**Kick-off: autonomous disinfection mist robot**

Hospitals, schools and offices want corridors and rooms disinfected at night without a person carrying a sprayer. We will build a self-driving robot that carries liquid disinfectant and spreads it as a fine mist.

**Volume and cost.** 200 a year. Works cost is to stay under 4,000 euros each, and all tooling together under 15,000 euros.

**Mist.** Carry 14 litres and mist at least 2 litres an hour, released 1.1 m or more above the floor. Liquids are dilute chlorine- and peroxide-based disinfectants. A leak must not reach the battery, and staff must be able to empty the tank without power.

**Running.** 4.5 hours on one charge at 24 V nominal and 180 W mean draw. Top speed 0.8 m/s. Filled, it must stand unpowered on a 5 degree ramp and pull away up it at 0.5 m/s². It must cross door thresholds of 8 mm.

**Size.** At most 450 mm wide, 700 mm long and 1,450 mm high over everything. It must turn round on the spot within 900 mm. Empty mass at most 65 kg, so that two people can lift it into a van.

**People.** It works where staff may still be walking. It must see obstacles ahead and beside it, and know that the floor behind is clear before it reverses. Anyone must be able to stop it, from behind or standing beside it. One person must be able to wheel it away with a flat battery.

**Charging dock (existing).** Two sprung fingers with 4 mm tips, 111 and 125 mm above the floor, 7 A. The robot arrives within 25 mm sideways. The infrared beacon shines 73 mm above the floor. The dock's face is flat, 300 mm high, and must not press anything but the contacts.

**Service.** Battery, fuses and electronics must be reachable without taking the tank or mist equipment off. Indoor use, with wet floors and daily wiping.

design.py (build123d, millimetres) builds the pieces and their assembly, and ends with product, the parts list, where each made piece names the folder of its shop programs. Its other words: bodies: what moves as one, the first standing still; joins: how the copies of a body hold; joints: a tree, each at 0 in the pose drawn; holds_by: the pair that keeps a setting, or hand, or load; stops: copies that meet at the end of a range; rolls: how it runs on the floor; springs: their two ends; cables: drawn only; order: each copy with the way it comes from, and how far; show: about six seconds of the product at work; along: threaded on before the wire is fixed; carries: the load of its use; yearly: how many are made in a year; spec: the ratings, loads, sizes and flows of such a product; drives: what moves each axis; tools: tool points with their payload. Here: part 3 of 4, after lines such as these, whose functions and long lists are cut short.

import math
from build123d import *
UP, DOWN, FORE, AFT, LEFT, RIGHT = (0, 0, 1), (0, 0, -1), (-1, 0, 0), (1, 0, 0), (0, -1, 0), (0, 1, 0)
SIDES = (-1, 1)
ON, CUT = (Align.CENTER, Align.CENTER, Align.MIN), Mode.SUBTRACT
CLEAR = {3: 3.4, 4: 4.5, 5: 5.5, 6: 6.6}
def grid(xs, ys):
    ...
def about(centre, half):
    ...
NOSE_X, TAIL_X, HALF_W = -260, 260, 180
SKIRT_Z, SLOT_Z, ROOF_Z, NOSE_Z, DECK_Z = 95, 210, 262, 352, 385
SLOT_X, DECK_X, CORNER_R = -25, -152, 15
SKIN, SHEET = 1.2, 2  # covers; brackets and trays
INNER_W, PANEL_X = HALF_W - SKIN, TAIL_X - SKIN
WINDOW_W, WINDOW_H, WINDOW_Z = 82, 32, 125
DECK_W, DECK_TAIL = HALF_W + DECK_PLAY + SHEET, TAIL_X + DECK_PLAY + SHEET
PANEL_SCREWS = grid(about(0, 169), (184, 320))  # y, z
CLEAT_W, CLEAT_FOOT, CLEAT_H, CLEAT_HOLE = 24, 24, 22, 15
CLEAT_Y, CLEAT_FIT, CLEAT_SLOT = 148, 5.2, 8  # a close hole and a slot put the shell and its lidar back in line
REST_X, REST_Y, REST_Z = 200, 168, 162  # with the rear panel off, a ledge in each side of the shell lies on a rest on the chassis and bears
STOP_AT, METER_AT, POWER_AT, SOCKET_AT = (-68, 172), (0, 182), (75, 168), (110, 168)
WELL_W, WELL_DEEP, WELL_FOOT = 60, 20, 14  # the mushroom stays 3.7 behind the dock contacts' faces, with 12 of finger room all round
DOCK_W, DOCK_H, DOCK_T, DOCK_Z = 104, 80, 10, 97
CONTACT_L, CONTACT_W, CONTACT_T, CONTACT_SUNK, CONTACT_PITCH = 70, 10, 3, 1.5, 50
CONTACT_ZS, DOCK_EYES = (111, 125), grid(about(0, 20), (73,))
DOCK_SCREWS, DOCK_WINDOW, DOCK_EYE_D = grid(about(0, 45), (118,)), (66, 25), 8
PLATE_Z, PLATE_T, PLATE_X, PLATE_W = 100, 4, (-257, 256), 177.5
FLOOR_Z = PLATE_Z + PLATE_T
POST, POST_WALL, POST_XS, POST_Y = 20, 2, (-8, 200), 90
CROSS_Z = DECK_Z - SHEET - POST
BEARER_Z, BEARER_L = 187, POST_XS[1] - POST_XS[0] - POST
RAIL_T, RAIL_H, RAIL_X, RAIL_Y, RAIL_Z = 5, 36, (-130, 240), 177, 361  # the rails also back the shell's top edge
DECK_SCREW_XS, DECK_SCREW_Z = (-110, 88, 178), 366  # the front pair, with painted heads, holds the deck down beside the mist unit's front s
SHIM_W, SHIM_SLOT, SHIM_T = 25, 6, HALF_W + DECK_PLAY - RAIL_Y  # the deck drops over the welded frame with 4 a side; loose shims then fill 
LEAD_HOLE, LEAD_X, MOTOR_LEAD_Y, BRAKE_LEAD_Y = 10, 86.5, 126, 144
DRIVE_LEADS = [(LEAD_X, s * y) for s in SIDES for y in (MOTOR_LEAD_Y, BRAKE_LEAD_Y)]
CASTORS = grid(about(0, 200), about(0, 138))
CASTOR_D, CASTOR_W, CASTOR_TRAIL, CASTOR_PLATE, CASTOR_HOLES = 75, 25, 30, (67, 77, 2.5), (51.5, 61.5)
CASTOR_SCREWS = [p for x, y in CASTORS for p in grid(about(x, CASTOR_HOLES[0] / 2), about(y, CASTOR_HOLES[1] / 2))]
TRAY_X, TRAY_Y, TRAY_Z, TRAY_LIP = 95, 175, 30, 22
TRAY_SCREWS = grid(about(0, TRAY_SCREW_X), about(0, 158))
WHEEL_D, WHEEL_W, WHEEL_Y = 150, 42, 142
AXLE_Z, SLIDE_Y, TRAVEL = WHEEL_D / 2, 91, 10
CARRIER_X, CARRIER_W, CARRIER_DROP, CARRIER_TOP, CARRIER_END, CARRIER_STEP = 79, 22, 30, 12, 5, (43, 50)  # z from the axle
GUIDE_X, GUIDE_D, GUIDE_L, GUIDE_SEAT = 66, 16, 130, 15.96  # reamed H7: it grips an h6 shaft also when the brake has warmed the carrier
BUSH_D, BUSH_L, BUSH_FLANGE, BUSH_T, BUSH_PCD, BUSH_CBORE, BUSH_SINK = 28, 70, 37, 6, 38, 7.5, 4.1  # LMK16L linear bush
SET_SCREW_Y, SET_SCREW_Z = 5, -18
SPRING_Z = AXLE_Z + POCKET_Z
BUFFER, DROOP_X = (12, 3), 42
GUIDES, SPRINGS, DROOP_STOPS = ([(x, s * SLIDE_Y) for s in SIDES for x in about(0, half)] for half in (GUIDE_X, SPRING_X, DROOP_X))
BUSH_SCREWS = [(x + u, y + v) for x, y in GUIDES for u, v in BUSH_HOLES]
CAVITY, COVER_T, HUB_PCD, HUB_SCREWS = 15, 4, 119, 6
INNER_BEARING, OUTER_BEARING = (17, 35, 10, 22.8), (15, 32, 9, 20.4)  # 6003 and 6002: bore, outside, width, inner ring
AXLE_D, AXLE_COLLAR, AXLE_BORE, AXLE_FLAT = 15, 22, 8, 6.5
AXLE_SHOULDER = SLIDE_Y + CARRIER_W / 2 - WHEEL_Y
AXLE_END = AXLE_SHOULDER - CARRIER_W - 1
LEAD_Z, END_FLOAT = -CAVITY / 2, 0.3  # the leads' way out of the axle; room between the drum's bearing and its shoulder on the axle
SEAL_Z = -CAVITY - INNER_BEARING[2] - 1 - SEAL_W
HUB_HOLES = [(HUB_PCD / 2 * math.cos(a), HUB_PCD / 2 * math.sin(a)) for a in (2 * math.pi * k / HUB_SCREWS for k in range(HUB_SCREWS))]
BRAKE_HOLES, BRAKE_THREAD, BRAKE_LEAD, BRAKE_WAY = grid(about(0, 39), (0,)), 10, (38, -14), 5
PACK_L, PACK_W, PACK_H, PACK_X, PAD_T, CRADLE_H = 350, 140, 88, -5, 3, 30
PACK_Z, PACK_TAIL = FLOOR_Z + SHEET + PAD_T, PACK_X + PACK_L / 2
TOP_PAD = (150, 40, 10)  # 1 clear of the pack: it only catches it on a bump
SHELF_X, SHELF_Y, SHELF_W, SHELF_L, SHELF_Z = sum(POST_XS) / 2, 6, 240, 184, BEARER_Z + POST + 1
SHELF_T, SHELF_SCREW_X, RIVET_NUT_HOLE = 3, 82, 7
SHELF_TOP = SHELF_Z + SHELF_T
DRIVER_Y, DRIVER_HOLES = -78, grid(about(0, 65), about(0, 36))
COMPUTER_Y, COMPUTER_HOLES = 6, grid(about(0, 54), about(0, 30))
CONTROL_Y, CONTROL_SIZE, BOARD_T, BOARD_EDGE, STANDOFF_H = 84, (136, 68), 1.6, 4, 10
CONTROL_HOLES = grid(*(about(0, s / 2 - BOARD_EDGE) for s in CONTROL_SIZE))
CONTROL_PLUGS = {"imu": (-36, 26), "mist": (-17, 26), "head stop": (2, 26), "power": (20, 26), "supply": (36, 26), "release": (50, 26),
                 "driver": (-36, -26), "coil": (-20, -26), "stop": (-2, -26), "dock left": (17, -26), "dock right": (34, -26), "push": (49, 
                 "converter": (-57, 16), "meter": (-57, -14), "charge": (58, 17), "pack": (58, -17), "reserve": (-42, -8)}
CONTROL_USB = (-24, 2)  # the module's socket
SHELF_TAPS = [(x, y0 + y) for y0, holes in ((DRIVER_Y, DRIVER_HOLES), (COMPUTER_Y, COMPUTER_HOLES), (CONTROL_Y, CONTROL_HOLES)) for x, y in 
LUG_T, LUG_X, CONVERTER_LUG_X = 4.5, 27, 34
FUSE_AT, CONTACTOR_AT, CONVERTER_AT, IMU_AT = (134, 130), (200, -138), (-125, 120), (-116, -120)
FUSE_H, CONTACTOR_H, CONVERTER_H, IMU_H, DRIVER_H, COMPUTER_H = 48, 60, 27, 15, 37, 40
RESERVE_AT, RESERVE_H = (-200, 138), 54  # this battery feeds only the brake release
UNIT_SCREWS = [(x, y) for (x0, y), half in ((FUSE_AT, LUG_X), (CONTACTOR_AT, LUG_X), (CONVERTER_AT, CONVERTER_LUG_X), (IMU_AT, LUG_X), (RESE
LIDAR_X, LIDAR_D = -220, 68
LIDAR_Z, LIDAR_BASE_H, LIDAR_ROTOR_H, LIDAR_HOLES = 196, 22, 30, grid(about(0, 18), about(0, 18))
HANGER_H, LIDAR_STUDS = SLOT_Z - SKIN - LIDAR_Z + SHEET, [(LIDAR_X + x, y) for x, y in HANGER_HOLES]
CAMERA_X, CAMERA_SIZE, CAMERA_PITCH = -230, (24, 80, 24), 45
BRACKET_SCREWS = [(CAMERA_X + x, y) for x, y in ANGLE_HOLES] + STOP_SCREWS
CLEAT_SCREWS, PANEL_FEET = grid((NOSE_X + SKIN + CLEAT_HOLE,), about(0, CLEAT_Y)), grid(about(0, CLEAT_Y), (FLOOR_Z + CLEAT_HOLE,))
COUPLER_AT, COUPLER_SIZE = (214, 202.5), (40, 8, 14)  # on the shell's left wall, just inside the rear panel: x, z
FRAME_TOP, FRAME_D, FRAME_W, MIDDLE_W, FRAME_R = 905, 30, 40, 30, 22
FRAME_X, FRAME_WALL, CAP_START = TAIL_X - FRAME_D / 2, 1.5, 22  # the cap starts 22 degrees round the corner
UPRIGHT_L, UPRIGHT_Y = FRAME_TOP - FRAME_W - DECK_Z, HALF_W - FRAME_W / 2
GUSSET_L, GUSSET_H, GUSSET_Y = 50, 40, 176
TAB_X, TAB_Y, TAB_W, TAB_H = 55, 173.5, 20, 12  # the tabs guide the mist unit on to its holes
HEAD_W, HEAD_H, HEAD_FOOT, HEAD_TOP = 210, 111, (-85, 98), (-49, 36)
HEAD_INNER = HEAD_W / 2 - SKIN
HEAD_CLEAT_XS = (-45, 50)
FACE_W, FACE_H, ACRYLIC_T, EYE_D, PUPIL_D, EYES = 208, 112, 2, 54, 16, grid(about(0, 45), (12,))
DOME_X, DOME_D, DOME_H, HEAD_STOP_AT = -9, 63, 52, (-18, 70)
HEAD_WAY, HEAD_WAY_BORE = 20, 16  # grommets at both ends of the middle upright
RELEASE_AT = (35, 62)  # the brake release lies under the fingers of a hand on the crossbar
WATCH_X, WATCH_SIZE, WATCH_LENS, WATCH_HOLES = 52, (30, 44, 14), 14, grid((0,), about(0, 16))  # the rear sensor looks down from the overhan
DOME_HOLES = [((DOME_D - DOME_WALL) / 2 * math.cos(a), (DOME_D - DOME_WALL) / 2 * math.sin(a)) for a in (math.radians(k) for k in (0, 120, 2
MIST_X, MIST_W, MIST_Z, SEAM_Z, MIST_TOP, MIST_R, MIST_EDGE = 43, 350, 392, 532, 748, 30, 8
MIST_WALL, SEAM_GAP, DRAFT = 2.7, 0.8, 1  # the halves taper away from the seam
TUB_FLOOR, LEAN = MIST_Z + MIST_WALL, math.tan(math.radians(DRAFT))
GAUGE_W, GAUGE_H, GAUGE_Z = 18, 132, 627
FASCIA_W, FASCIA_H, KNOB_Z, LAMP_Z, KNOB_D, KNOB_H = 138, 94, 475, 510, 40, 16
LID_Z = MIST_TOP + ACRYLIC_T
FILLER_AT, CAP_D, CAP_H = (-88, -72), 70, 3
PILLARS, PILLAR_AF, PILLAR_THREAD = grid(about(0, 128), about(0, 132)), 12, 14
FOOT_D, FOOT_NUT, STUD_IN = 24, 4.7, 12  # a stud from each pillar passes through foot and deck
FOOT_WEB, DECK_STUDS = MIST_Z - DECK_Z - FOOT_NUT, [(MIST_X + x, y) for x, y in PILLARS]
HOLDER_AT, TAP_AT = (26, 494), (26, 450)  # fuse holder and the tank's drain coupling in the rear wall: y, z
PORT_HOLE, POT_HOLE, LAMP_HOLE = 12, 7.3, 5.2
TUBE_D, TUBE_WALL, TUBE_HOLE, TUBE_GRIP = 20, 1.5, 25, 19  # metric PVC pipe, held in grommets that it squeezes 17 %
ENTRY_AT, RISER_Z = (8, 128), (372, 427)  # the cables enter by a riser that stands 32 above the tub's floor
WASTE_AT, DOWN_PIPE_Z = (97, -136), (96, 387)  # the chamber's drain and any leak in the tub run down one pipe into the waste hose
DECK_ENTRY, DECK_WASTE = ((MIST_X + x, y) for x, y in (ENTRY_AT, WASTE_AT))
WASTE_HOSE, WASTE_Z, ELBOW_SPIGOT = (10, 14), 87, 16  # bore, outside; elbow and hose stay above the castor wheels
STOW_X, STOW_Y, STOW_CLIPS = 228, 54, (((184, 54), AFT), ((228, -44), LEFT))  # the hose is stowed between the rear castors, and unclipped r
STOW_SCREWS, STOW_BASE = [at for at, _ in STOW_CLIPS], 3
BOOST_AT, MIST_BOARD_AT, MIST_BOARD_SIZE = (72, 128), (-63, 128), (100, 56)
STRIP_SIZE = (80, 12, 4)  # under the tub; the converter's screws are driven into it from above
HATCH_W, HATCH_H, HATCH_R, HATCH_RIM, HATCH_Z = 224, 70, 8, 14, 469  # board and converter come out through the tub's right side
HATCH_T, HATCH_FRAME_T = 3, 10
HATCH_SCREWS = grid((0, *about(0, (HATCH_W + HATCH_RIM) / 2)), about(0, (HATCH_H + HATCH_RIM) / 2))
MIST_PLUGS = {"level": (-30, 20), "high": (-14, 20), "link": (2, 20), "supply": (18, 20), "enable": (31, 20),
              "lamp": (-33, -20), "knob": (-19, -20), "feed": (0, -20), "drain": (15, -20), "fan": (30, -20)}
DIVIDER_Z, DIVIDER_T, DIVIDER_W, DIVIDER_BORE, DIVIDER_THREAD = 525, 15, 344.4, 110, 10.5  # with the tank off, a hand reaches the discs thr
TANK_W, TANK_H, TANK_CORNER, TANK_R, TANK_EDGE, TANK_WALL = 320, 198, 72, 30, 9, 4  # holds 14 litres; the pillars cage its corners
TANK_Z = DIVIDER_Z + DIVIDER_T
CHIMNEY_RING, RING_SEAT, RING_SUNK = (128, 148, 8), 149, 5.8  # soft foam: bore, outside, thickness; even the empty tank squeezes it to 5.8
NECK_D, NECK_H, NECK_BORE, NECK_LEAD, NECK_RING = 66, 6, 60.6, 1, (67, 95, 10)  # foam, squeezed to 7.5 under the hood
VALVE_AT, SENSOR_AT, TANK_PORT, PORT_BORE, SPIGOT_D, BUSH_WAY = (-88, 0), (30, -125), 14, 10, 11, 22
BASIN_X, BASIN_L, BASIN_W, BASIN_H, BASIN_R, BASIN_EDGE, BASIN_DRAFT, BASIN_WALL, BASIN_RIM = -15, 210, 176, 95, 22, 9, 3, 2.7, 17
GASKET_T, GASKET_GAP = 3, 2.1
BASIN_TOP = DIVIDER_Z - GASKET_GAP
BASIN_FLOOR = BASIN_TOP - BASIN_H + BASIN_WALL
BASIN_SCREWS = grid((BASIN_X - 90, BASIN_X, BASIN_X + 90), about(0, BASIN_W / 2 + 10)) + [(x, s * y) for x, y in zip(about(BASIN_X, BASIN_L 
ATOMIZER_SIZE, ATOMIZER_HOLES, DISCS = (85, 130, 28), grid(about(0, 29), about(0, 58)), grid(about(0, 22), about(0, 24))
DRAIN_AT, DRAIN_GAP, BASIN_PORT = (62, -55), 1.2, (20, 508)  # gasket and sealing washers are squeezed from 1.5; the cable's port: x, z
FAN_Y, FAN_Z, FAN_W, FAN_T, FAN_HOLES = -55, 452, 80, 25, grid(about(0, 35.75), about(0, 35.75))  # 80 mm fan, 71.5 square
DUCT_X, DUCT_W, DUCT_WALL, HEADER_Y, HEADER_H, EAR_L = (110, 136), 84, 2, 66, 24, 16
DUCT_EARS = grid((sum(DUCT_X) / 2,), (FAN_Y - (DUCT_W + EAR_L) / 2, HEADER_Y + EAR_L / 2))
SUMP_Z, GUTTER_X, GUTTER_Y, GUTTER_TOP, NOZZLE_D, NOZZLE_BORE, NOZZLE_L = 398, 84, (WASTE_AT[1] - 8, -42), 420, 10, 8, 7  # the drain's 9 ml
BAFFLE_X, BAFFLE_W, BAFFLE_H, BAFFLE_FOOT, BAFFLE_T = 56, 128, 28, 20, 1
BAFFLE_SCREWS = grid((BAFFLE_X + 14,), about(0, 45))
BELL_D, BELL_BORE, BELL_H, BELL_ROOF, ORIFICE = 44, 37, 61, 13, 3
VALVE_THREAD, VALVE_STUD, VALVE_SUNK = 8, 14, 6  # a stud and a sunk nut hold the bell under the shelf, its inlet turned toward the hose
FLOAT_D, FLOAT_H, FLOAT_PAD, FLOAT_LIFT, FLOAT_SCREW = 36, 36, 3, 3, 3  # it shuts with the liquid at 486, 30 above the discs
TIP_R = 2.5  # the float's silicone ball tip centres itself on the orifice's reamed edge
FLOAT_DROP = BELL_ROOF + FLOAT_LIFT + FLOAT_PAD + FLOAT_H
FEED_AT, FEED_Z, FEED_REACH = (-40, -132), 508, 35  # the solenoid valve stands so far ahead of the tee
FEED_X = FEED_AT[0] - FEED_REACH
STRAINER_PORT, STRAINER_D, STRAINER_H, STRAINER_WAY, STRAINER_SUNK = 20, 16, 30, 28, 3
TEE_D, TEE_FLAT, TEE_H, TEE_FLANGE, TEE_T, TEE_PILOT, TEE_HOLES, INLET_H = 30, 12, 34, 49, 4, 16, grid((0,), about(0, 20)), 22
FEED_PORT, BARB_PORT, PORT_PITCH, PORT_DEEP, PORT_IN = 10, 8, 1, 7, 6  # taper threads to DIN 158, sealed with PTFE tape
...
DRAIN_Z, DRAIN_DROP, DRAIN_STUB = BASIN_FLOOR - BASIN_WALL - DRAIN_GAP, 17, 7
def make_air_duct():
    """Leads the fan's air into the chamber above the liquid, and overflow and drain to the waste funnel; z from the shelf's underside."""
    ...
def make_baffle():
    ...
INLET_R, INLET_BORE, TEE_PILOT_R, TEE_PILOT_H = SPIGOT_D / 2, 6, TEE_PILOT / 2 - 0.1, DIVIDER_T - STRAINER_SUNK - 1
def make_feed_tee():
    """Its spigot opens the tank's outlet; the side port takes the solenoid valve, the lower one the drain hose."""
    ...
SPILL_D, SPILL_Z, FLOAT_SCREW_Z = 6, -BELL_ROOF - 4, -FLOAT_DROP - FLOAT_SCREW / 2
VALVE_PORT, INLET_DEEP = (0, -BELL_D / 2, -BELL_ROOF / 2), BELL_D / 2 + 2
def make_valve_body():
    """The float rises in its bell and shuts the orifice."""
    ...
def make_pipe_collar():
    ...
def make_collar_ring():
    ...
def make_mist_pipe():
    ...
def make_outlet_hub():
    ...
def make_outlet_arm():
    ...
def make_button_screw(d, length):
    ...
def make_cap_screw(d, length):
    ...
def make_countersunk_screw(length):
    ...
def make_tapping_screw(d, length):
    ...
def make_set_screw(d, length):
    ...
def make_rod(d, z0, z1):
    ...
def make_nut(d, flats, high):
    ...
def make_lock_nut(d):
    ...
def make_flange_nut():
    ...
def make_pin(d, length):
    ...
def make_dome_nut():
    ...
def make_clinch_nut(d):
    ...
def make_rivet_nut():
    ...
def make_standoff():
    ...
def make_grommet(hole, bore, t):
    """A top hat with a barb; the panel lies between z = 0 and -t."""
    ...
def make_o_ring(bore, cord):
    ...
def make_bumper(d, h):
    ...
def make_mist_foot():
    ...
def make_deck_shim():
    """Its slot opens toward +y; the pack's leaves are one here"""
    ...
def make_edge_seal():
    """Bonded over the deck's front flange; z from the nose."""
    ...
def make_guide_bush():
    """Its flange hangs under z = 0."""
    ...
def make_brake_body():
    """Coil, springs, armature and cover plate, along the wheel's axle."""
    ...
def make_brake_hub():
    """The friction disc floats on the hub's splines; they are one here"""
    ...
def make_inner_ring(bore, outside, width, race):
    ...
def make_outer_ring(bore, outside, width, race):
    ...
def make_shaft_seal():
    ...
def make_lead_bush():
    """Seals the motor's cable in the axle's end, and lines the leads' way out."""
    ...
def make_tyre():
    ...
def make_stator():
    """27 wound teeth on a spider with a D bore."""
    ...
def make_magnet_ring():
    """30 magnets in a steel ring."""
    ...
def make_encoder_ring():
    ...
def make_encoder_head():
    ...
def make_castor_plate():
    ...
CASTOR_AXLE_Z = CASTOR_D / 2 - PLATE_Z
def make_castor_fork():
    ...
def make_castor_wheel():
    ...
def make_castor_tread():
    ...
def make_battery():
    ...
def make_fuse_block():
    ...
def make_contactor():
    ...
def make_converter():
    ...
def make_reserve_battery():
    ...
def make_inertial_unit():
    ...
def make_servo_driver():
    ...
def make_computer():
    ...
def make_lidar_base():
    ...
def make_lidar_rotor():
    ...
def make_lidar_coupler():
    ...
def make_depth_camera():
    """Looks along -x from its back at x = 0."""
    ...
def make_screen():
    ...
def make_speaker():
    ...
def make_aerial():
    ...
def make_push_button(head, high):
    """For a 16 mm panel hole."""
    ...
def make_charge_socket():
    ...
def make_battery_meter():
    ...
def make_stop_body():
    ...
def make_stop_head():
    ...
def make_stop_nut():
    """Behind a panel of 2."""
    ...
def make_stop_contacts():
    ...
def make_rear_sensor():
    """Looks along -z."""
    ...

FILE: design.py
def make_dock_receiver():
    return turned([(0, -6), (DOCK_EYE_D / 2 + 1.5, -6), (DOCK_EYE_D / 2 + 1.5, 0), (DOCK_EYE_D / 2, 0), (DOCK_EYE_D / 2, DOCK_T), (0, DOCK_T)])


def make_potentiometer_body():
    with BuildPart() as body:
        revolve(outline([(0, -8.5), (8.25, -8.5), (8.25, 0), (3.5, 0), (3.5, 7), (3.06, 7), (3.06, -1.5), (0, -1.5)]), Axis.Z)
        block(about(0, 7), (-17.5, -6), (-3.8, -2))  # lugs
        block(about(POT_TAB[0], 0.45), about(0, 1.2), (-0.5, 1.5))
    return body.part


def make_potentiometer_shaft():
    with BuildPart() as shaft:
        rods(6, [(0, 0, -1.45)], UP, 21.45)
        block(about(0, 3), (-3, -1.5), (10, 20), CUT)
    return shaft.part


def make_lamp():
    return turned([(0, -4), (1.5, -4), (1.5, 0), (2.9, 0), (2.9, 1), (2.5, 1), (2.5, 6.1), (1.7, 8), (0, 8.6)])


def make_fan_frame():
    with BuildPart() as frame:
        extrude(panel(FAN_W, FAN_W, 4), FAN_T)
        holes(FAN_W - 3.6, [(0, 0, 0)], UP, FAN_T)
        holes(4.3, level(FAN_HOLES, 0), UP, FAN_T)
        block(about(0, FAN_W / 2), about(0, 2), (0, 3))
        block(about(0, 2), about(0, FAN_W / 2), (0, 3))
        rods(35, [(0, 0, 0)], UP, 3)
        rods(24, [(0, 0, 3)], UP, 15)
    return frame.part


def make_fan_rotor():
    with BuildPart() as rotor:
        rods(35, [(0, 0, 4)], UP, FAN_T - 5)
        for k in range(7):
            with Locations(Rot(0, 0, 360 * k / 7) * Pos(25.5, 0, 14) * Rot(45, 0, 0)):
                Box(21, 20, 1.2)
        holes(24.1, [(0, 0, 4)], UP, 14.05)
    return rotor.part


def make_atomizer():
    w, length, h = ATOMIZER_SIZE
    with BuildPart() as module:
        extrude(panel(w, length, 6), 0.8)
        extrude(panel(w, length - 30, 2), h - 3)
        rods(32, level(DISCS, h - 3), UP, 3)
        holes(20, level(DISCS, h), DOWN, 3)
        holes(5, level(ATOMIZER_HOLES, 0), UP, 0.8)
        rods(8, [(0, 0, h - 3)], UP, 12)  # low-level probe
        with Locations((0, 0, h + 13)):
            Sphere(7)
    return module.part


DRAIN_THREAD, DRAIN_NECK = 8, 10


def make_drain_valve():
    with BuildPart() as valve:
        block((-12, 14), (-12, 40), (-28, 0))
        fillet(valve.edges().filter_by(Axis.Z), 3)
        rods(DRAIN_STUB, [(14, 0, -DRAIN_DROP)], AFT, 16)
        holes(4, [(30, 0, -DRAIN_DROP)], FORE, 16)
        holes(PORT_HOLE, [(0, 0, 0)], DOWN, DRAIN_THREAD)
    return valve.part


def make_drain_nut():
    """A sleeve nut whose thin head is slotted down to the chamber's floor, so that no liquid stays behind."""
    with BuildPart() as nut:
        revolve(outline([(3, -DRAIN_NECK), (PORT_HOLE / 2, -DRAIN_NECK), (PORT_HOLE / 2, 0), (9, 0), (9, 1.5), (3, 1.5)]), Axis.Z)
        block(about(0, 9), about(0, 1.5), (0, 1.5), CUT)
    return nut.part


def make_float():
    centre = FLOAT_H + FLOAT_PAD - math.sqrt(TIP_R ** 2 - (ORIFICE / 2) ** 2)
    with BuildPart() as body:
        rods(FLOAT_D, [(0, 0, 0)], UP, FLOAT_H)
        with Locations((0, 0, centre)):
            Sphere(TIP_R)
    return body.part


HOLDER_L = 28


def make_fuse_holder():
    return turned([(0, -HOLDER_L), (5, -HOLDER_L), (5, -10), (PORT_HOLE / 2, -10), (PORT_HOLE / 2, 0), (7.5, 0), (7.5, 3), (6, 3), (6, 9), (0, 9)])


def hose_tail(bore, z=0):
    """The barbed tail for a hose of that bore, as a solid from z upward."""
    r, tip = bore / 2, z + BARB_L
    return turned([(0, z), (r + 0.1, z), (r + 0.1, tip - 5), (r + 0.5, tip - 5), (r - 0.2, tip), (0, tip)])


def make_hose(size, corners):
    """A cut length, bent as it lies."""
    with BuildPart() as hose:
        with BuildLine() as way:
            FilletPolyline(*corners, radius=HOSE_BEND)
        with BuildSketch(Plane(corners[0], z_dir=Vector(corners[1]) - Vector(corners[0]))):
            Circle(size[1] / 2)
            Circle(size[0] / 2, mode=CUT)
        sweep(path=way.wire())
    return hose.part


def make_hose_band(size):
    """An ear clip, pinched shut; its ear is left out"""
    return ring(size[1] - 0.4, size[1] + 0.8, BAND_W, 2)


def make_hose_barb():
    with BuildPart() as barb:
        rods(BARB_PORT, [(0, 0, 1)], DOWN, PORT_IN + 1)
        extrude(hexagon(10, 1), BARB_NECK - 1)
        add(hose_tail(HOSE[0], BARB_NECK))
        holes(BARB_BORE, [(0, 0, -PORT_IN)], UP, PORT_IN + BARB_NECK + BARB_L)
    return barb.part


def make_tank_outlet():
    """Pushed in from below. The poppet that the tee's spigot lifts, and the gauze over the cage, are left out"""
    foot = -TANK_WALL - 2
    with BuildPart() as outlet:
        add(make_grommet(STRAINER_PORT + 0.4, PORT_BORE, TANK_WALL))
        rods(STRAINER_D, [(0, 0, foot)], DOWN, STRAINER_H)
        holes(STRAINER_D - 3, [(0, 0, foot)], DOWN, STRAINER_H - 2)
        for x, y in ((3, STRAINER_D), (STRAINER_D, 3)):
            block(about(0, x), about(0, y), (foot, foot + 4 - STRAINER_H), CUT)
    return outlet.part


FEED_BODY, FEED_COIL, FEED_TIP = 24, (26, 30), FEED_REACH - TEE_FLAT + PORT_IN


def make_feed_valve():
    """An angle valve, in at +x and out at +y; its plunger is left out"""
    with BuildPart() as valve:
        Box(FEED_BODY, FEED_BODY, FEED_BODY)
        fillet(valve.edges().filter_by(Axis.X), 3)
        rods(FEED_COIL[0], [(-FEED_BODY / 2, 0, 0)], FORE, FEED_COIL[1])
        rods(FEED_PORT + 4, [(0, 0, 0)], AFT, FEED_TIP - PORT_IN - 3)
        rods(FEED_PORT, [(0, 0, 0)], AFT, FEED_TIP)
        add(seat((0, 0, 0), RIGHT) * hose_tail(HOSE[0], FEED_BODY / 2))
        holes(BARB_BORE + 1, [(-BARB_BORE, 0, 0)], AFT, FEED_REACH)
        holes(BARB_BORE, [(0, 0, 0)], RIGHT, FEED_BODY / 2 + BARB_L)
    return valve.part


TAP_THREAD = 10


def make_drain_coupling():
    """Shut until the plug of a drain hose is pushed in."""
    with BuildPart() as coupling:
        revolve(outline([(0, -TAP_THREAD), (PORT_HOLE / 2, -TAP_THREAD), (PORT_HOLE / 2, 0), (9, 0), (9, 9), (8, 10), (4, 10), (4, 2), (0, 2)]), Axis.Z)
        add(seat((0, 0, 0), DOWN) * hose_tail(HOSE[0], TAP_THREAD))
        holes(BARB_BORE, [(0, 0, 0)], DOWN, TAP_THREAD + BARB_L)
    return coupling.part


def make_high_level_sensor():
    return make_pin(20, 12)


def make_waste_elbow():
    """Its spigot is cemented into the down pipe, its tail points to +y."""
    d, top = TUBE_D - 2 * TUBE_WALL - 0.1, DOWN_PIPE_Z[0] - WASTE_Z
    with BuildPart() as elbow:
        rods(d, [(0, 0, -WASTE_HOSE[1] / 2)], UP, WASTE_HOSE[1] / 2 + top + ELBOW_SPIGOT)
        rods(TUBE_D, [(0, 0, top)], DOWN, 2)
        rods(WASTE_HOSE[1] - 1, [(0, 0, 0)], RIGHT, TUBE_D / 2)
        add(seat((0, 0, 0), RIGHT) * hose_tail(WASTE_HOSE[0], TUBE_D / 2))
        holes(d - 4, [(0, 0, -4)], UP, 4 + top + ELBOW_SPIGOT)
        holes(WASTE_HOSE[0] - 2.5, [(0, 0, 0)], RIGHT, TUBE_D / 2 + BARB_L)
    return elbow.part


def make_stow_clip():
    """Holds the waste hose along x."""
    d, axis = WASTE_HOSE[1], PLATE_Z - WASTE_Z
    with BuildPart() as clip:
        block(about(0, 6), about(0, 6), (0, axis - 3))
        rods(d + 3, [(-6, 0, axis)], AFT, 12)
        holes(d - 0.2, [(-6, 0, axis)], AFT, 12)
        block(about(0, 6), about(0, d / 2 - 1.5), (axis, axis + d), CUT)
        holes(8.4, [(0, 0, STOW_BASE)], UP, axis)
        holes(CLEAR[4], [(0, 0, 0)], UP, STOW_BASE)
    return clip.part


SENSOR_DROP = 20


def make_level_sensor():
    return turned([(0, -SENSOR_DROP), (8, -SENSOR_DROP), (8, -2), (INLET_R, -2), (INLET_R, 9), (0, 14)])


# ---------------------------------------------------------------- places

REAR = seat((PANEL_X, 0, 0), AFT, RIGHT)  # x is the robot's y, y its height
HEAD = Pos(FRAME_X, 0, FRAME_TOP)
MIST = Pos(MIST_X, 0, 0)
FRONT = MIST * Location(mist_front(KNOB_Z))
HUBS = [seat((0, s * WHEEL_Y, AXLE_Z), (0, s, 0), (-s, 0, 0)) for s in SIDES]
HOLDER, TAP = (MIST * Location(mist_rear(*at)) for at in (HOLDER_AT, TAP_AT))
HATCH = MIST * seat((0, mist_side(HATCH_Z), HATCH_Z), (0, 1, -LEAN), FORE)
CASTOR_TOPS = [Pos(x, y, PLATE_Z) for x, y in CASTORS]
CASTOR_TURNS = [round(math.degrees(math.atan2(x, -y))) for x, y in CASTORS]
CASTOR_FORKS = [top * Rot(0, 0, turn) for top, turn in zip(CASTOR_TOPS, CASTOR_TURNS)]
CASTOR_AXLES = [fork * seat((CASTOR_TRAIL, 0, CASTOR_AXLE_Z), LEFT) for fork in CASTOR_FORKS]
CLEATS = ([seat((NOSE_X + SKIN, s * CLEAT_Y, FLOOR_Z), UP, AFT) for s in SIDES]
          + [HEAD * seat((x, s * HEAD_INNER, SHEET), UP, (0, -s, 0)) for x in HEAD_CLEAT_XS for s in SIDES])

CHASSIS_CLEATS = [seat((PANEL_X, s * CLEAT_Y, FLOOR_Z), FORE, UP) for s in SIDES]
STOPS = [REAR * Pos(*STOP_AT, SHEET - WELL_DEEP), HEAD * Pos(*HEAD_STOP_AT, HEAD_H)]
FAN = MIST * seat((DUCT_X[1], FAN_Y, FAN_Z), AFT, RIGHT)
SHELF_SCREWS = grid(about(SHELF_X, SHELF_SCREW_X), about(0, POST_Y))
STANDOFFS = level([(SHELF_X + x, CONTROL_Y + y) for x, y in CONTROL_HOLES], SHELF_TOP) + level([(MIST_X + x, y) for x, y in MIST_BOARD_POSTS], TUB_FLOOR)
BASIN_SIDE, FEED_SIDE = BASIN_W / 2 - basin_in(BASIN_PORT[1]), basin_in(FEED_Z) - BASIN_W / 2
HIGH = MIST * seat((BASIN_X + BASIN_L / 2 - basin_in(HIGH_AT[1]) + GLUE_PLAY, *HIGH_AT), (1, 0, -math.tan(math.radians(BASIN_DRAFT))))
VALVE, TEE = (MIST * Pos(*at, DIVIDER_Z) for at in (VALVE_AT, FEED_AT))
BARBS = [VALVE * seat(VALVE_PORT, LEFT, AFT), TEE * seat((0, 0, -TEE_H), DOWN)]
# Where each hose ends, with z along the hose
FEED_TAILS = [MIST * seat((FEED_X, FEED_AT[1] + FEED_BODY / 2, FEED_Z), RIGHT), BARBS[0] * Pos(0, 0, BARB_NECK)]
DRAIN_TAILS = [BARBS[1] * Pos(0, 0, BARB_NECK), TAP * seat((0, 0, -TAP_THREAD), DOWN)]
WASTE_TAIL = seat((DECK_WASTE[0], DECK_WASTE[1] + TUBE_D / 2, WASTE_Z), RIGHT)


def off(tail, reach=0):
    return (tail * Pos(0, 0, reach)).position


HOSE_Z = TUB_FLOOR + HOSE[1] / 2
FEED_WAY = [off(FEED_TAILS[0]), off(FEED_TAILS[0], 46), off(FEED_TAILS[1], 25), off(FEED_TAILS[1])]
DRAIN_WAY = [off(DRAIN_TAILS[0]), *[(MIST_X + x, y, HOSE_Z) for x, y in (FEED_AT, (20, TAP_AT[0]), (90, TAP_AT[0]))], off(DRAIN_TAILS[1], 40), off(DRAIN_TAILS[1])]
WASTE_WAY = [off(WASTE_TAIL), *level([(DECK_WASTE[0], STOW_Y), (STOW_X, STOW_Y), (STOW_X, -STOW_Y)], WASTE_Z)]


def each(part, points, z, way=UP, frame=Location()):
    return [frame * seat((x, y, z), way) * part for x, y in points]


if __name__ == "__main__":
    post, bearer, cross_tube, deck_rail, cleat = make_post(), make_bearer(), make_cross_tube(), make_deck_rail(), make_cleat()
    carrier, guide_bush, spring_seat, spring, buffer = make_wheel_carrier(), make_guide_bush(), make_spring_seat(), make_suspension_spring(), make_bumper(*BUFFER)
    axle, drum, cover, tyre, stator, magnet_ring = make_axle(), make_hub_drum(), make_hub_cover(), make_tyre(), make_stator(), make_magnet_ring()
    castor_plate, castor_fork, castor_wheel, castor_tread = make_castor_plate(), make_castor_fork(), make_castor_wheel(), make_castor_tread()
    m3x6, m3x10, m4x6, m4x8, m4x10, m4x12 = (make_button_screw(*size) for size in ((3, 6), (3, 10), (4, 6), (4, 8), (4, 10), (4, 12)))
    m5x8, m5x10, m5x12, m5x16, m6x12 = (make_button_screw(*size) for size in ((5, 8), (5, 10), (5, 12), (5, 16), (6, 12)))
    m3_nut, m16_nut, m5_clinch = make_nut(3, 5.5, 2.4), make_nut(16, 19, 3), make_clinch_nut(5)
    rivet_nut, standoff, converter, outlet_arm = make_rivet_nut(), make_standoff(), make_converter(), make_outlet_arm()
    grommet, lead_bush = make_grommet(HEAD_WAY, HEAD_WAY_BORE, SHEET), make_lead_bush()
    assembly = Compound(children=[
        Pos(0, 0, PLATE_Z) * make_chassis_plate(),  # Chassis plate-1
        Pos(PACK_X, 0, FLOOR_Z) * make_battery_cradle(),  # Battery cradle-1
        *[Pos(x, y, FLOOR_Z) * post for x, y in grid(POST_XS, about(0, POST_Y))],  # Post
        *[Pos(SHELF_X, s * POST_Y, BEARER_Z + POST / 2) * bearer for s in SIDES],  # Bearer
        *[seat((x, 0, CROSS_Z + POST / 2), RIGHT, AFT) * cross_tube for x in POST_XS],  # Cross tube
        *[seat((0, y, DECK_SCREW_Z), LEFT, AFT) * deck_rail for y in (RAIL_T - RAIL_Y, RAIL_Y)],  # Deck rail
        *[Pos(REST_X, s * REST_Y, FLOOR_Z) * make_shell_rest() for s in SIDES],  # Shell rest
        *[at * cleat for at in CHASSIS_CLEATS],  # Chassis cleat
        *each(make_clinch_nut(6), CASTOR_SCREWS, FLOOR_Z),  # Castor nut
        *each(m5_clinch, TRAY_SCREWS, FLOOR_Z),  # Tray nut
        *each(rivet_nut, SHELF_SCREWS, BEARER_Z + POST),  # Shelf nut
        *each(make_grommet(LEAD_HOLE, 6.2, PLATE_T), DRIVE_LEADS, FLOOR_Z),  # Chassis grommet
        Pos(*DECK_WASTE, FLOOR_Z) * make_grommet(TUBE_HOLE, TUBE_GRIP, PLATE_T),  # Waste grommet-1
        *each(buffer, grid((0,), about(0, SLIDE_Y)), PLATE_Z),  # Bump stop
        *[top * castor_plate for top in CASTOR_TOPS],  # Castor plate
        *[at * castor_fork for at in CASTOR_FORKS],  # Castor fork
        *[at * castor_wheel for at in CASTOR_AXLES],  # Castor wheel
        *[at * castor_tread for at in CASTOR_AXLES],  # Castor tread
        *each(m6x12, CASTOR_SCREWS, PLATE_Z - CASTOR_PLATE[2], DOWN),  # Castor screw
        *each(guide_bush, GUIDES, PLATE_Z),  # Guide bush
        *each(make_cap_screw(4, 6), BUSH_SCREWS, PLATE_Z - BUSH_T + BUSH_SINK, DOWN),  # Bush screw
        *[Pos(0, s * SLIDE_Y, AXLE_Z) * carrier for s in SIDES],  # Wheel carrier
        *each(make_pin(GUIDE_D, GUIDE_L), GUIDES, AXLE_Z - CARRIER_DROP),  # Guide shaft
        *each(make_set_screw(5, 10), [(0, y) for s in SIDES for y in about(s * SLIDE_Y, SET_SCREW_Y)], AXLE_Z - AXLE_FLAT - 10, DOWN),  # Axle set screw
        *each(spring_seat, SPRINGS, PLATE_Z, DOWN),  # Spring seat
        *each(spring, SPRINGS, SPRING_Z),  # Suspension spring
        *[hub * make_brake_body() for hub in HUBS],  # Brake body
        *[hub * make_brake_hub() for hub in HUBS],  # Brake hub
        *[screw for hub in HUBS for screw in each(make_cap_screw(4, 30), BRAKE_HOLES, AXLE_SHOULDER - CARRIER_W, DOWN, hub)],  # Brake screw
        *[hub * axle for hub in HUBS],  # Axle
        *[hub * at * lead_bush for at in (Pos(0, 0, AXLE_END), seat((0, -AXLE_COLLAR / 2, LEAD_Z), RIGHT)) for hub in HUBS],  # Lead bush
        *[hub * stator for hub in HUBS],  # Stator
        *[hub * magnet_ring for hub in HUBS],  # Magnet ring
        *[hub * drum for hub in HUBS],  # Hub drum
        *[hub * cover for hub in HUBS],  # Hub cover
        *[hub * tyre for hub in HUBS],  # Tyre
        *[hub * Pos(0, 0, -CAVITY - INNER_BEARING[2]) * make_inner_ring(*INNER_BEARING) for hub in HUBS],  # Cover bearing inner
        *[hub * Pos(0, 0, -CAVITY - INNER_BEARING[2]) * make_outer_ring(*INNER_BEARING) for hub in HUBS],  # Cover bearing outer
        *[hub * Pos(0, 0, CAVITY + END_FLOAT) * make_inner_ring(*OUTER_BEARING) for hub in HUBS],  # Drum bearing inner
        *[hub * Pos(0, 0, CAVITY + END_FLOAT) * make_outer_ring(*OUTER_BEARING) for hub in HUBS],  # Drum bearing outer
        *[hub * Pos(0, 0, SEAL_Z) * make_shaft_seal() for hub in HUBS],  # Hub seal
        *[hub * make_encoder_ring() for hub in HUBS],  # Encoder ring
        *[hub * make_encoder_head() for hub in HUBS],  # Encoder head
        *[screw for hub in HUBS for screw in each(m3x10, HUB_HOLES, -WHEEL_W / 2, DOWN, hub)],  # Hub screw
        Pos(0, 0, TRAY_Z) * make_drive_tray(),  # Drive tray-1
        *each(buffer, DROOP_STOPS, TRAY_Z + SHEET, DOWN),  # Droop stop
        *each(m5x10, TRAY_SCREWS, PLATE_Z - SHEET, DOWN),  # Tray screw
        Pos(PACK_X, 0, FLOOR_Z + SHEET) * make_battery_pad(),  # Battery pad-1
        Pos(PACK_X, 0, PACK_Z) * make_battery(),  # Battery-1
        Pos(PACK_TAIL, 0, FLOOR_Z) * make_battery_stop(),  # Battery stop-1
        Pos(*FUSE_AT, FLOOR_Z) * make_fuse_block(),  # Fuse block-1
        Pos(*CONTACTOR_AT, FLOOR_Z) * make_contactor(),  # Contactor-1
        Pos(*CONVERTER_AT, FLOOR_Z) * converter,  # Computer converter-1
        Pos(*IMU_AT, FLOOR_Z) * make_inertial_unit(),  # Inertial unit-1
        Pos(*RESERVE_AT, FLOOR_Z) * make_reserve_battery(),  # Reserve battery-1
        *each(m4x8, UNIT_SCREWS, FLOOR_Z + LUG_T),  # Unit screw
        Pos(CAMERA_X, 0, FLOOR_Z) * make_camera_bracket(),  # Camera bracket-1
        Pos(CAMERA_X, 0, WINDOW_Z) * make_depth_camera(),  # Depth camera-1
        *[seat((CAMERA_X + SHEET, y, WINDOW_Z), AFT) * m3x6 for y in about(0, CAMERA_PITCH / 2)],  # Camera screw
        seat((LIDAR_X, 0, SLOT_Z - SKIN), DOWN, AFT) * make_lidar_hanger(),  # Lidar hanger-1
        *each(make_rod(4, 0, 10), LIDAR_STUDS, SLOT_Z, DOWN),  # Hanger stud
        *each(make_lock_nut(4), LIDAR_STUDS, SLOT_Z - SKIN - SHEET, DOWN),  # Hanger nut
        Pos(LIDAR_X, 0, LIDAR_Z) * make_lidar_base(),  # Lidar base-1
        Pos(LIDAR_X, 0, LIDAR_Z + LIDAR_BASE_H) * make_lidar_rotor(),  # Lidar rotor-1
        *each(m3x6, LIDAR_HOLES, LIDAR_Z - SHEET, DOWN, Pos(LIDAR_X, 0)),  # Lidar screw
        Pos(COUPLER_AT[0], COUPLER_SIZE[1] / 2 - INNER_W, COUPLER_AT[1]) * make_lidar_coupler(),  # Lidar coupler-1
        *each(m4x6, BRACKET_SCREWS, FLOOR_Z + SHEET),  # Bracket screw
        Pos(SHELF_X, 0, SHELF_Z) * make_electronics_shelf(),  # Electronics shelf-1
        Pos(SHELF_X, SHELF_Y, SHELF_Z - TOP_PAD[2]) * make_shelf_pad(),  # Shelf pad-1
        *each(m5x16, SHELF_SCREWS, SHELF_TOP),  # Shelf screw
        Pos(SHELF_X, DRIVER_Y, SHELF_TOP) * make_servo_driver(),  # Servo driver-1
        Pos(SHELF_X, COMPUTER_Y, SHELF_TOP) * make_computer(),  # Computer-1
        *each(m3x6, SHELF_TAPS[:8], SHELF_TOP + SHEET, UP, Pos(SHELF_X, 0)),  # Case screw
        *[Pos(p) * standoff for p in STANDOFFS],  # Standoff
        Pos(SHELF_X, CONTROL_Y, SHELF_TOP + STANDOFF_H) * make_controller_board(),  # Controller board-1
        *[Pos(x, y, z + STANDOFF_H + BOARD_T) * m3x6 for x, y, z in STANDOFFS],  # Board screw
        Pos(0, 0, SKIRT_Z) * make_body_wrap(),  # Body wrap-1
        Pos(0, 0, SLOT_Z - SKIN) * make_slot_floor(),  # Slot floor-1
        Pos(SLOT_X, 0, ROOF_Z) * make_slot_roof(),  # Slot roof-1
        Pos(NOSE_X, 0, NOSE_Z) * make_nose(),  # Nose-1
        seat((NOSE_X + SKIN, 0, WINDOW_Z), AFT, RIGHT) * make_camera_window(),  # Camera window-1
        *[at * cleat for at in CLEATS],  # Cleat
        *[seat((REST_X, s * INNER_W, REST_Z), UP, (0, -s, 0)) * make_shell_ledge() for s in SIDES],  # Shell ledge
        *[at * Pos(CLEAT_HOLE, 0, SHEET) * m5_clinch for at in CLEATS + CHASSIS_CLEATS],  # Cleat nut
        *each(m5x10, CLEAT_SCREWS, PLATE_Z, DOWN) + each(m5x10, PANEL_FEET, SKIN, UP, REAR),  # Cleat screw
        REAR * make_rear_panel(),  # Rear panel-1
        *each(make_clinch_nut(4), PANEL_SCREWS, -SKIN, DOWN, REAR),  # Panel nut
        *each(m4x6, PANEL_SCREWS, SKIN, UP, REAR),  # Panel screw
        REAR * seat((*STOP_AT, 0), DOWN, AFT) * make_stop_well(),  # Stop well-1
        *[at * make_stop_body() for at in STOPS],  # Stop button body
        *[at * make_stop_head() for at in STOPS],  # Stop button head
        *[at * Pos(0, 0, SHEET - t) * make_stop_nut() for at, t in zip(STOPS, (SHEET, SKIN))],  # Stop button nut
        *[at * make_stop_contacts() for at in STOPS],  # Stop button contacts
        REAR * Pos(*METER_AT, SKIN) * make_battery_meter(),  # Battery meter-1
        REAR * Pos(*POWER_AT, SKIN) * make_push_button(18, 2.3),  # Power button-1
        REAR * Pos(*SOCKET_AT, SKIN) * make_charge_socket(),  # Charge socket-1
        *each(m16_nut, [POWER_AT, SOCKET_AT], 0, DOWN, REAR),  # Button nut
        REAR * Pos(0, DOCK_Z, SKIN) * make_dock_block(),  # Dock block-1
        *each(m4x10, DOCK_SCREWS, 0, DOWN, REAR),  # Dock screw
        *[REAR * Pos(0, z, SKIN + DOCK_T - CONTACT_SUNK) * make_dock_contact() for z in CONTACT_ZS],  # Dock contact
        *each(make_countersunk_screw(16), CONTACT_SCREWS, SKIN + DOCK_T - CONTACT_SUNK + CONTACT_T - 0.04, UP, REAR),  # Contact screw
        *each(m3_nut, CONTACT_SCREWS, SKIN, DOWN, REAR),  # Contact nut
        *each(make_dock_receiver(), DOCK_EYES, SKIN, UP, REAR),  # Dock receiver
        Pos(0, 0, DECK_Z) * make_deck(),  # Deck-1
        *[seat((x, s * DECK_W, DECK_SCREW_Z), (0, s, 0)) * m5x12 for s in SIDES for x in DECK_SCREW_XS[1:]],  # Deck screw
        *[seat((DECK_SCREW_XS[0], s * DECK_W, DECK_SCREW_Z), (0, s, 0)) * m5x12 for s in SIDES],  # Front deck screw
        *[seat((x, y, DECK_SCREW_Z), LEFT, AFT) * make_deck_shim() for y in (-RAIL_Y, RAIL_Y + SHIM_T) for x in DECK_SCREW_XS],  # Deck shim
        Pos(DECK_X + SHEET / 2, 0, NOSE_Z) * make_edge_seal(),  # Edge seal-1
        *[Pos(FRAME_X, s * UPRIGHT_Y, DECK_Z) * make_side_upright() for s in SIDES],  # Side upright
        Pos(FRAME_X, 0, DECK_Z) * make_middle_upright(),  # Middle upright-1
        seat((FRAME_X, 0, FRAME_TOP - FRAME_W / 2), AFT, RIGHT) * make_crossbar(),  # Crossbar-1
        *[seat((FRAME_X, s * (HALF_W - FRAME_R), FRAME_TOP - FRAME_R), UP, (0, s, 0)) * make_corner_cap() for s in SIDES],  # Corner cap
        *[Pos(TAIL_X - FRAME_D, s * GUSSET_Y, DECK_Z) * make_gusset() for s in SIDES],  # Gusset
        *[Pos(TAB_X, s * (TAB_Y + SHEET / 2), DECK_Z) * make_mist_tab() for s in SIDES],  # Mist tab
        *[seat((FRAME_X, 0, z), way) * grommet for z, way in ((DECK_Z - SHEET, DOWN), (FRAME_TOP + SHEET, UP))],  # Deck grommet
        *each(make_grommet(TUBE_HOLE, TUBE_GRIP, SHEET), [DECK_ENTRY, DECK_WASTE], DECK_Z),  # Pipe grommet
        Pos(*DECK_WASTE, DOWN_PIPE_Z[0]) * make_down_pipe(),  # Down pipe-1
        Pos(*DECK_WASTE, WASTE_Z) * make_waste_elbow(),  # Waste elbow-1
        make_hose(WASTE_HOSE, WASTE_WAY),  # Waste hose-1
        WASTE_TAIL * make_hose_band(WASTE_HOSE),  # Waste hose band-1
        *[seat((*at, PLATE_Z), DOWN, way) * make_stow_clip() for at, way in STOW_CLIPS],  # Stow clip
        *each(m4x8, STOW_SCREWS, PLATE_Z - STOW_BASE, DOWN),  # Clip screw
        HEAD * make_head_floor(),  # Head floor-1
        HEAD * Pos(WATCH_X, 0, SHEET) * make_rear_sensor(),  # Rear sensor-1
        *each(m3x6, WATCH_SCREWS, 0, DOWN, HEAD),  # Sensor screw
        HEAD * seat((*RELEASE_AT, 0), DOWN) * make_push_button(18, 2.3),  # Release button-1
        HEAD * Pos(*RELEASE_AT, SHEET) * m16_nut,  # Button nut-3
        HEAD * make_head_hood(),  # Head hood-1
        *[HEAD * Pos(0, s * (HEAD_INNER + SKIN / 2)) * make_head_cheek() for s in SIDES],  # Head cheek
        *each(m5x8, HEAD_SCREWS, 0, DOWN, HEAD),  # Head screw
        HEAD * Location(FACE) * make_face_plate(),  # Face plate-1
        *each(make_eye(), EYES, 0, UP, HEAD * Location(FACE)),  # Eye
        *each(make_speaker(), EYES, -SKIN, UP, HEAD * Location(FACE)),  # Speaker
        HEAD * Location(SCREEN) * make_screen(),  # Screen-1
        HEAD * Pos(DOME_X, 0, HEAD_H) * make_aerial(),  # Aerial-1
        HEAD * seat((DOME_X, 0, HEAD_H - SKIN), DOWN) * make_nut(10, 14, 3),  # Aerial nut-1
        HEAD * Pos(DOME_X, 0, HEAD_H) * make_aerial_dome(),  # Aerial dome-1
        *each(make_tapping_screw(2.9, 9.5), DOME_HOLES, HEAD_H - SKIN, DOWN, HEAD * Pos(DOME_X, 0)),  # Dome screw
        MIST * Pos(0, 0, SEAM_Z) * make_mist_tub(),  # Mist tub-1
        *each(make_mist_foot(), PILLARS, MIST_Z, UP, MIST),  # Mist foot
        *each(make_rod(5, -35, 0), DECK_STUDS, TUB_FLOOR + STUD_IN),  # Foot stud
        *each(make_nut(5, 8, FOOT_NUT), DECK_STUDS, DECK_Z),  # Foot nut
        *each(make_flange_nut(), DECK_STUDS, DECK_Z - SHEET, DOWN),  # Deck nut
        *each(make_lower_pillar(), PILLARS, TUB_FLOOR, UP, MIST),  # Lower pillar
        Pos(*DECK_ENTRY, TUB_FLOOR) * make_grommet(TUBE_HOLE, TUBE_GRIP, MIST_WALL),  # Tub grommet-1
        Pos(*DECK_ENTRY, RISER_Z[0]) * make_cable_riser(),  # Cable riser-1
        Pos(*DECK_WASTE, MIST_Z) * make_waste_funnel(),  # Waste funnel-1
        HOLDER * make_fuse_holder(),  # Fuse holder-1
        HOLDER * seat((0, 0, -MIST_WALL), DOWN) * make_nut(PORT_HOLE, 15, 3),  # Fuse holder nut-1
        TAP * make_drain_coupling(),  # Drain coupling-1
        TAP * seat((0, 0, -MIST_WALL), DOWN) * make_nut(PORT_HOLE, 15, 3),  # Coupling nut-1
        MIST * seat((BASIN_PORT[0], BASIN_SIDE, BASIN_PORT[1]), RIGHT) * make_grommet(PORT_HOLE, 4.2, BASIN_WALL),  # Chamber grommet-1
        MIST * Pos(*MIST_BOARD_AT, TUB_FLOOR + STANDOFF_H) * make_mist_board(),  # Mist board-1
        *each(m3_nut, MIST_BOARD_POSTS, MIST_Z, DOWN, MIST),  # Standoff nut
        MIST * Pos(*BOOST_AT, TUB_FLOOR) * converter,  # Atomizer converter-1
        *each(m4x12, BOOST_SCREWS, TUB_FLOOR + LUG_T, UP, MIST),  # Converter screw
        MIST * Pos(*BOOST_AT, MIST_Z - STRIP_SIZE[2]) * make_converter_strip(),  # Converter strip-1
        HATCH * Pos(0, 0, -MIST_WALL - HATCH_FRAME_T) * make_hatch_frame(),  # Hatch frame-1
        HATCH * make_hatch_gasket(),  # Hatch gasket-1
        HATCH * Pos(0, 0, GASKET_GAP) * make_mist_hatch(),  # Mist hatch-1
        *each(make_button_screw(4, 16), HATCH_SCREWS, GASKET_GAP + HATCH_T, UP, HATCH),  # Hatch screw
        FRONT * make_control_fascia(),  # Control fascia-1
        FRONT * Pos(0, 0, -MIST_WALL) * make_potentiometer_body(),  # Potentiometer body-1
        FRONT * Pos(0, 0, -MIST_WALL) * make_potentiometer_shaft(),  # Potentiometer shaft-1
        FRONT * make_nut(7, 10, 2.5),  # Potentiometer nut-1
        FRONT * Pos(0, 0, KNOB_LIFT) * make_knob(),  # Knob-1
        FRONT * seat((0, -9.5, KNOB_LIFT + KNOB_SET_Z), LEFT) * make_set_screw(4, 8),  # Knob set screw-1
        FRONT * Pos(0, LAMP_Z - KNOB_Z, -MIST_WALL - 1) * make_lamp(),  # Lamp-1
        MIST * Pos(0, 0, DIVIDER_Z) * make_tank_shelf(),  # Tank shelf-1
        MIST * Pos(0, 0, DIVIDER_Z - GASKET_T) * make_chamber_gasket(),  # Chamber gasket-1
        MIST * Pos(0, 0, BASIN_TOP) * make_mist_chamber(),  # Mist chamber-1
        *each(make_button_screw(4, 14), BASIN_SCREWS, BASIN_TOP - BASIN_WALL, DOWN, MIST),  # Chamber screw
        MIST * Pos(0, 0, BASIN_FLOOR) * make_atomizer(),  # Atomizer-1
        *each(m4x8, ATOMIZER_HOLES, BASIN_FLOOR + 0.8, UP, MIST),  # Atomizer screw
        *each(ring(4, 10, 1.5), ATOMIZER_HOLES, DRAIN_Z, UP, MIST),  # Sealing washer
        *each(make_dome_nut(), ATOMIZER_HOLES, DRAIN_Z, DOWN, MIST),  # Atomizer nut
        MIST * Pos(*DRAIN_AT, DRAIN_Z) * make_drain_valve(),  # Drain valve-1
        MIST * Pos(*DRAIN_AT, DRAIN_Z) * ring(PORT_HOLE, 20, 1.5),  # Drain gasket-1
        MIST * Pos(*DRAIN_AT, BASIN_FLOOR) * make_drain_nut(),  # Drain nut-1
        MIST * seat((GUTTER_X, DRAIN_AT[1], DRAIN_Z - DRAIN_DROP), FORE) * make_grommet(LEAD_HOLE, DRAIN_STUB, DUCT_WALL),  # Drain grommet-1
        VALVE * make_valve_body(),  # Valve body-1

        VALVE * Pos(0, 0, DIVIDER_T - VALVE_SUNK) * make_nut(VALVE_THREAD, 13, 4),  # Valve nut-1
        VALVE * Pos(0, 0, -FLOAT_DROP) * make_float(),  # Float-1
        VALVE * seat((0, -BELL_D / 2, FLOAT_SCREW_Z), LEFT) * make_cap_screw(FLOAT_SCREW, 50),  # Float screw-1
        VALVE * seat((0, BELL_D / 2, FLOAT_SCREW_Z), RIGHT) * make_lock_nut(FLOAT_SCREW),  # Float nut-1
        TEE * make_feed_tee(),  # Feed tee-1
        *each(m4x12, TEE_HOLES, -TEE_T, DOWN, TEE),  # Tee screw
        MIST * Pos(FEED_X, FEED_AT[1], FEED_Z) * make_feed_valve(),  # Feed valve-1
        *[at * make_hose_barb() for at in BARBS],  # Hose barb
        MIST * seat((FEED_X, FEED_SIDE, FEED_Z), LEFT) * make_grommet(TANK_PORT, HOSE[1] - 0.6, BASIN_WALL),  # Feed grommet-1
        make_hose(HOSE, FEED_WAY),  # Feed hose-1
        make_hose(HOSE, DRAIN_WAY),  # Drain hose-1
        *[tail * make_hose_band(HOSE) for tail in FEED_TAILS + DRAIN_TAILS],  # Hose band
        HIGH * make_high_level_sensor(),  # High level sensor-1
        MIST * seat((BAFFLE_X, 0, DIVIDER_Z), DOWN, AFT) * make_baffle(),  # Baffle-1
        *each(m4x10, BAFFLE_SCREWS, DIVIDER_Z - BAFFLE_T, DOWN, MIST),  # Baffle screw
        MIST * Pos(0, 0, DIVIDER_Z) * make_air_duct(),  # Air duct-1
        *each(m4x12, DUCT_EARS, DIVIDER_Z - EAR_T, DOWN, MIST),  # Duct screw
        FAN * make_fan_frame(),  # Fan frame-1
        FAN * make_fan_rotor(),  # Fan rotor-1
        *each(make_tapping_screw(4.2, 38), FAN_HOLES, FAN_T, UP, FAN),  # Fan screw
        *each(make_rod(5, -35, 0), PILLARS, TANK_Z + 10, UP, MIST),  # Pillar stud
        *each(make_upper_pillar(), PILLARS, TANK_Z, UP, MIST),  # Upper pillar
        MIST * Pos(0, 0, TANK_Z - RING_SUNK) * make_chimney_ring(),  # Chimney ring-1
        MIST * Pos(*FILLER_AT, MIST_TOP - MIST_WALL - NECK_RING[2]) * make_neck_ring(),  # Neck ring-1
        MIST * Pos(0, 0, TANK_Z) * make_tank(),  # Tank-1
        MIST * seat((*FEED_AT, TANK_Z), DOWN) * make_tank_outlet(),  # Tank outlet-1
        MIST * seat((*SENSOR_AT, TANK_Z), DOWN) * make_grommet(TANK_PORT, PORT_BORE, TANK_WALL),  # Tank bush-1
        MIST * Pos(*SENSOR_AT, TANK_Z) * make_level_sensor(),  # Level sensor-1
        MIST * Pos(0, 0, SEAM_Z) * make_mist_hood(),  # Mist hood-1
        MIST * Location(mist_front(GAUGE_Z)) * Pos(0, 0, -MIST_WALL - ACRYLIC_T) * make_level_window(),  # Level window-1
        MIST * Pos(0, 0, MIST_TOP) * make_mist_lid(),  # Mist lid-1
        *each(m5x16, PILLARS, LID_Z, UP, MIST),  # Lid screw
        MIST * Pos(*FILLER_AT, LID_Z) * make_filler_cap(),  # Filler cap-1
        MIST * seat((FILLER_AT[0], FILLER_AT[1] - BAR_L / 2, LID_Z + BAR_Z), RIGHT) * make_pin(BAR_D, BAR_L),  # Cap bar-1
        MIST * Pos(*FILLER_AT, LID_Z + CAP_GROOVE_Z) * make_o_ring(55, 3),  # Cap O-ring-1
        MIST * Pos(0, 0, LID_Z) * make_collar_ring(),  # Collar ring-1
        MIST * Pos(0, 0, COLLAR_Z) * make_pipe_collar(),  # Pipe collar-1
        MIST * Pos(0, 0, COLLAR_Z + GROOVE_Z) * make_o_ring(79, 3),  # Collar O-ring-1
        MIST * Pos(0, 0, PIPE_Z) * make_mist_pipe(),  # Mist pipe-1
        MIST * Pos(0, 0, STAR_Z) * make_outlet_hub(),  # Outlet hub-1
        *[MIST * seat(Vector(0, 0, OUTLET_Z) + Vector(way) * OUTLET_SEAT, way) * outlet_arm for way in OUTLET_WAYS],  # Outlet arm
    ])


# ---------------------------------------------------------------- product

WHITE, BLACK, STEEL, ALUMINIUM = "#e4e6e8 paint", "black paint", "mild steel S235", "aluminium 6061-T6"
WHITE_PLASTIC, DARK_PLASTIC, SMOKED = "#e9eaec plastic", "#26292d plastic", "#16181c plastic"
SIDE_NAMES, CORNER_NAMES, STOP_NAMES = ("left", "right"), ("front left", "front right", "rear left", "rear right"), ("rear", "top")


def made(material, finish, *names, **more):
    return {name: {"folder": name.lower().replace(" ", "_"), "material": material, "finish": finish, **more} for name in names}


def standard(size, *names, **more):
    return {name: {"bought": size, **more} for name in names}


def unit(sold_as, material, finish, grams, **more):
    return {"bought": sold_as, "material": material, "finish": finish, "grams": grams, **more}


def thread(male, d, pitch, start, end):
    return {"male": male, "d": d, "pitch": pitch, "from": start, "to": end}


def along_z(male, d, pitch, z0, z1, points=((0, 0),)):
    return [thread(male, d, pitch, [x, y, z0], [x, y, z1]) for x, y in points]


def every(name, count, first=1):
    return [f"{name}-{k}" for k in range(first, first + count)]


def put(copies, way=UP, travel=60, **more):
    return {"put": copies.split(", ") if isinstance(copies, str) else copies, "from": list(way), "travel": travel, **more}


def threaded(*copies):
    return {"put": list(copies), "in_place": "threaded"}


def group(name, *steps):
    return {"group": name, "steps": list(steps)}


def joined(how, host, copies):
    return [[copy, host, how] for copy in (copies.split(", ") if isinstance(copies, str) else copies)]


def hinge(name, on, moves, at, axis, **more):
    return {"name": name, "type": "hinge", "on": on, "moves": moves, "at": list(at), "axis": list(axis), **more}


def lead(d, corners, finish="black rubber", frame=Location(), bodies=()):
    """A cable along straight runs, bent at each corner to 3.5 diameters; bodies names what carries its first points."""
    points = [(frame * Pos(p)).position for p in corners]
    runs = [(b - a).normalized() for a, b in zip(points, points[1:])]
    way = [(points[0], runs[0])]
    for corner, a, b in zip(points[1:], runs, runs[1:]):
        back = 3.5 * d * math.tan(math.radians(a.get_angle(b)) / 2)
        way += [(corner - a * back, a), (corner + b * back, b)]
    way.append((points[-1], runs[-1]))
    return {"d": d, "finish": finish, "through": [[bodies[k] if k < len(bodies) else "base", [round(v, 2) for v in p], [round(v, 4) for v in run]] for k, (p, run) in enumerate(way)]}


def over(start, z, end):
    """Up from one plug, across at height z, and down into another."""
    return [start, (*start[:2], z), (*end[:2], z), end]


def arch(d, start, z, end, finish="black rubber"):
    return lead(d, over(start, z, end), finish)


def twin(d, corners, frame=Location()):
    """Plus and minus side by side."""
    return [lead(d, [Vector(p) + Vector(0.6, 0.45, 0.45) * (s * d) for p in corners], finish, frame) for s, finish in zip(SIDES, (RED, "black rubber"))]


def control_plug(name):
    return (SHELF_X + CONTROL_PLUGS[name][0], CONTROL_Y + CONTROL_PLUGS[name][1], SHELF_TOP + STANDOFF_H + BOARD_T)


def mist_plug(name):
    return (MIST_BOARD_AT[0] + MIST_PLUGS[name][0], MIST_BOARD_AT[1] + MIST_PLUGS[name][1], TUB_FLOOR + STANDOFF_H + BOARD_T)


def top_of(at, z):
    return lambda x, y=0: (at[0] + x, at[1] + y, z)


def away(start, z, *rest):
    """Corners of a cable that rises from its plug to height z."""
    return [start, (*start[:2], z), *rest]


fuse, contactor, supply = top_of(FUSE_AT, FLOOR_Z + FUSE_H), top_of(CONTACTOR_AT, FLOOR_Z + CONTACTOR_H), top_of(CONVERTER_AT, FLOOR_Z + CONVERTER_H)
driver, computer = top_of((SHELF_X, DRIVER_Y), SHELF_TOP + DRIVER_H), top_of((SHELF_X, COMPUTER_Y), SHELF_TOP + COMPUTER_H)
boost = top_of(BOOST_AT, TUB_FLOOR + CONVERTER_H)
RED, GREY = "red rubber", "grey rubber"
USB = (SHELF_X + CONTROL_USB[0], CONTROL_Y + CONTROL_USB[1], SHELF_TOP + STANDOFF_H + BOARD_T + 6)
COUPLER_Y = COUPLER_SIZE[1] / 2 - INNER_W
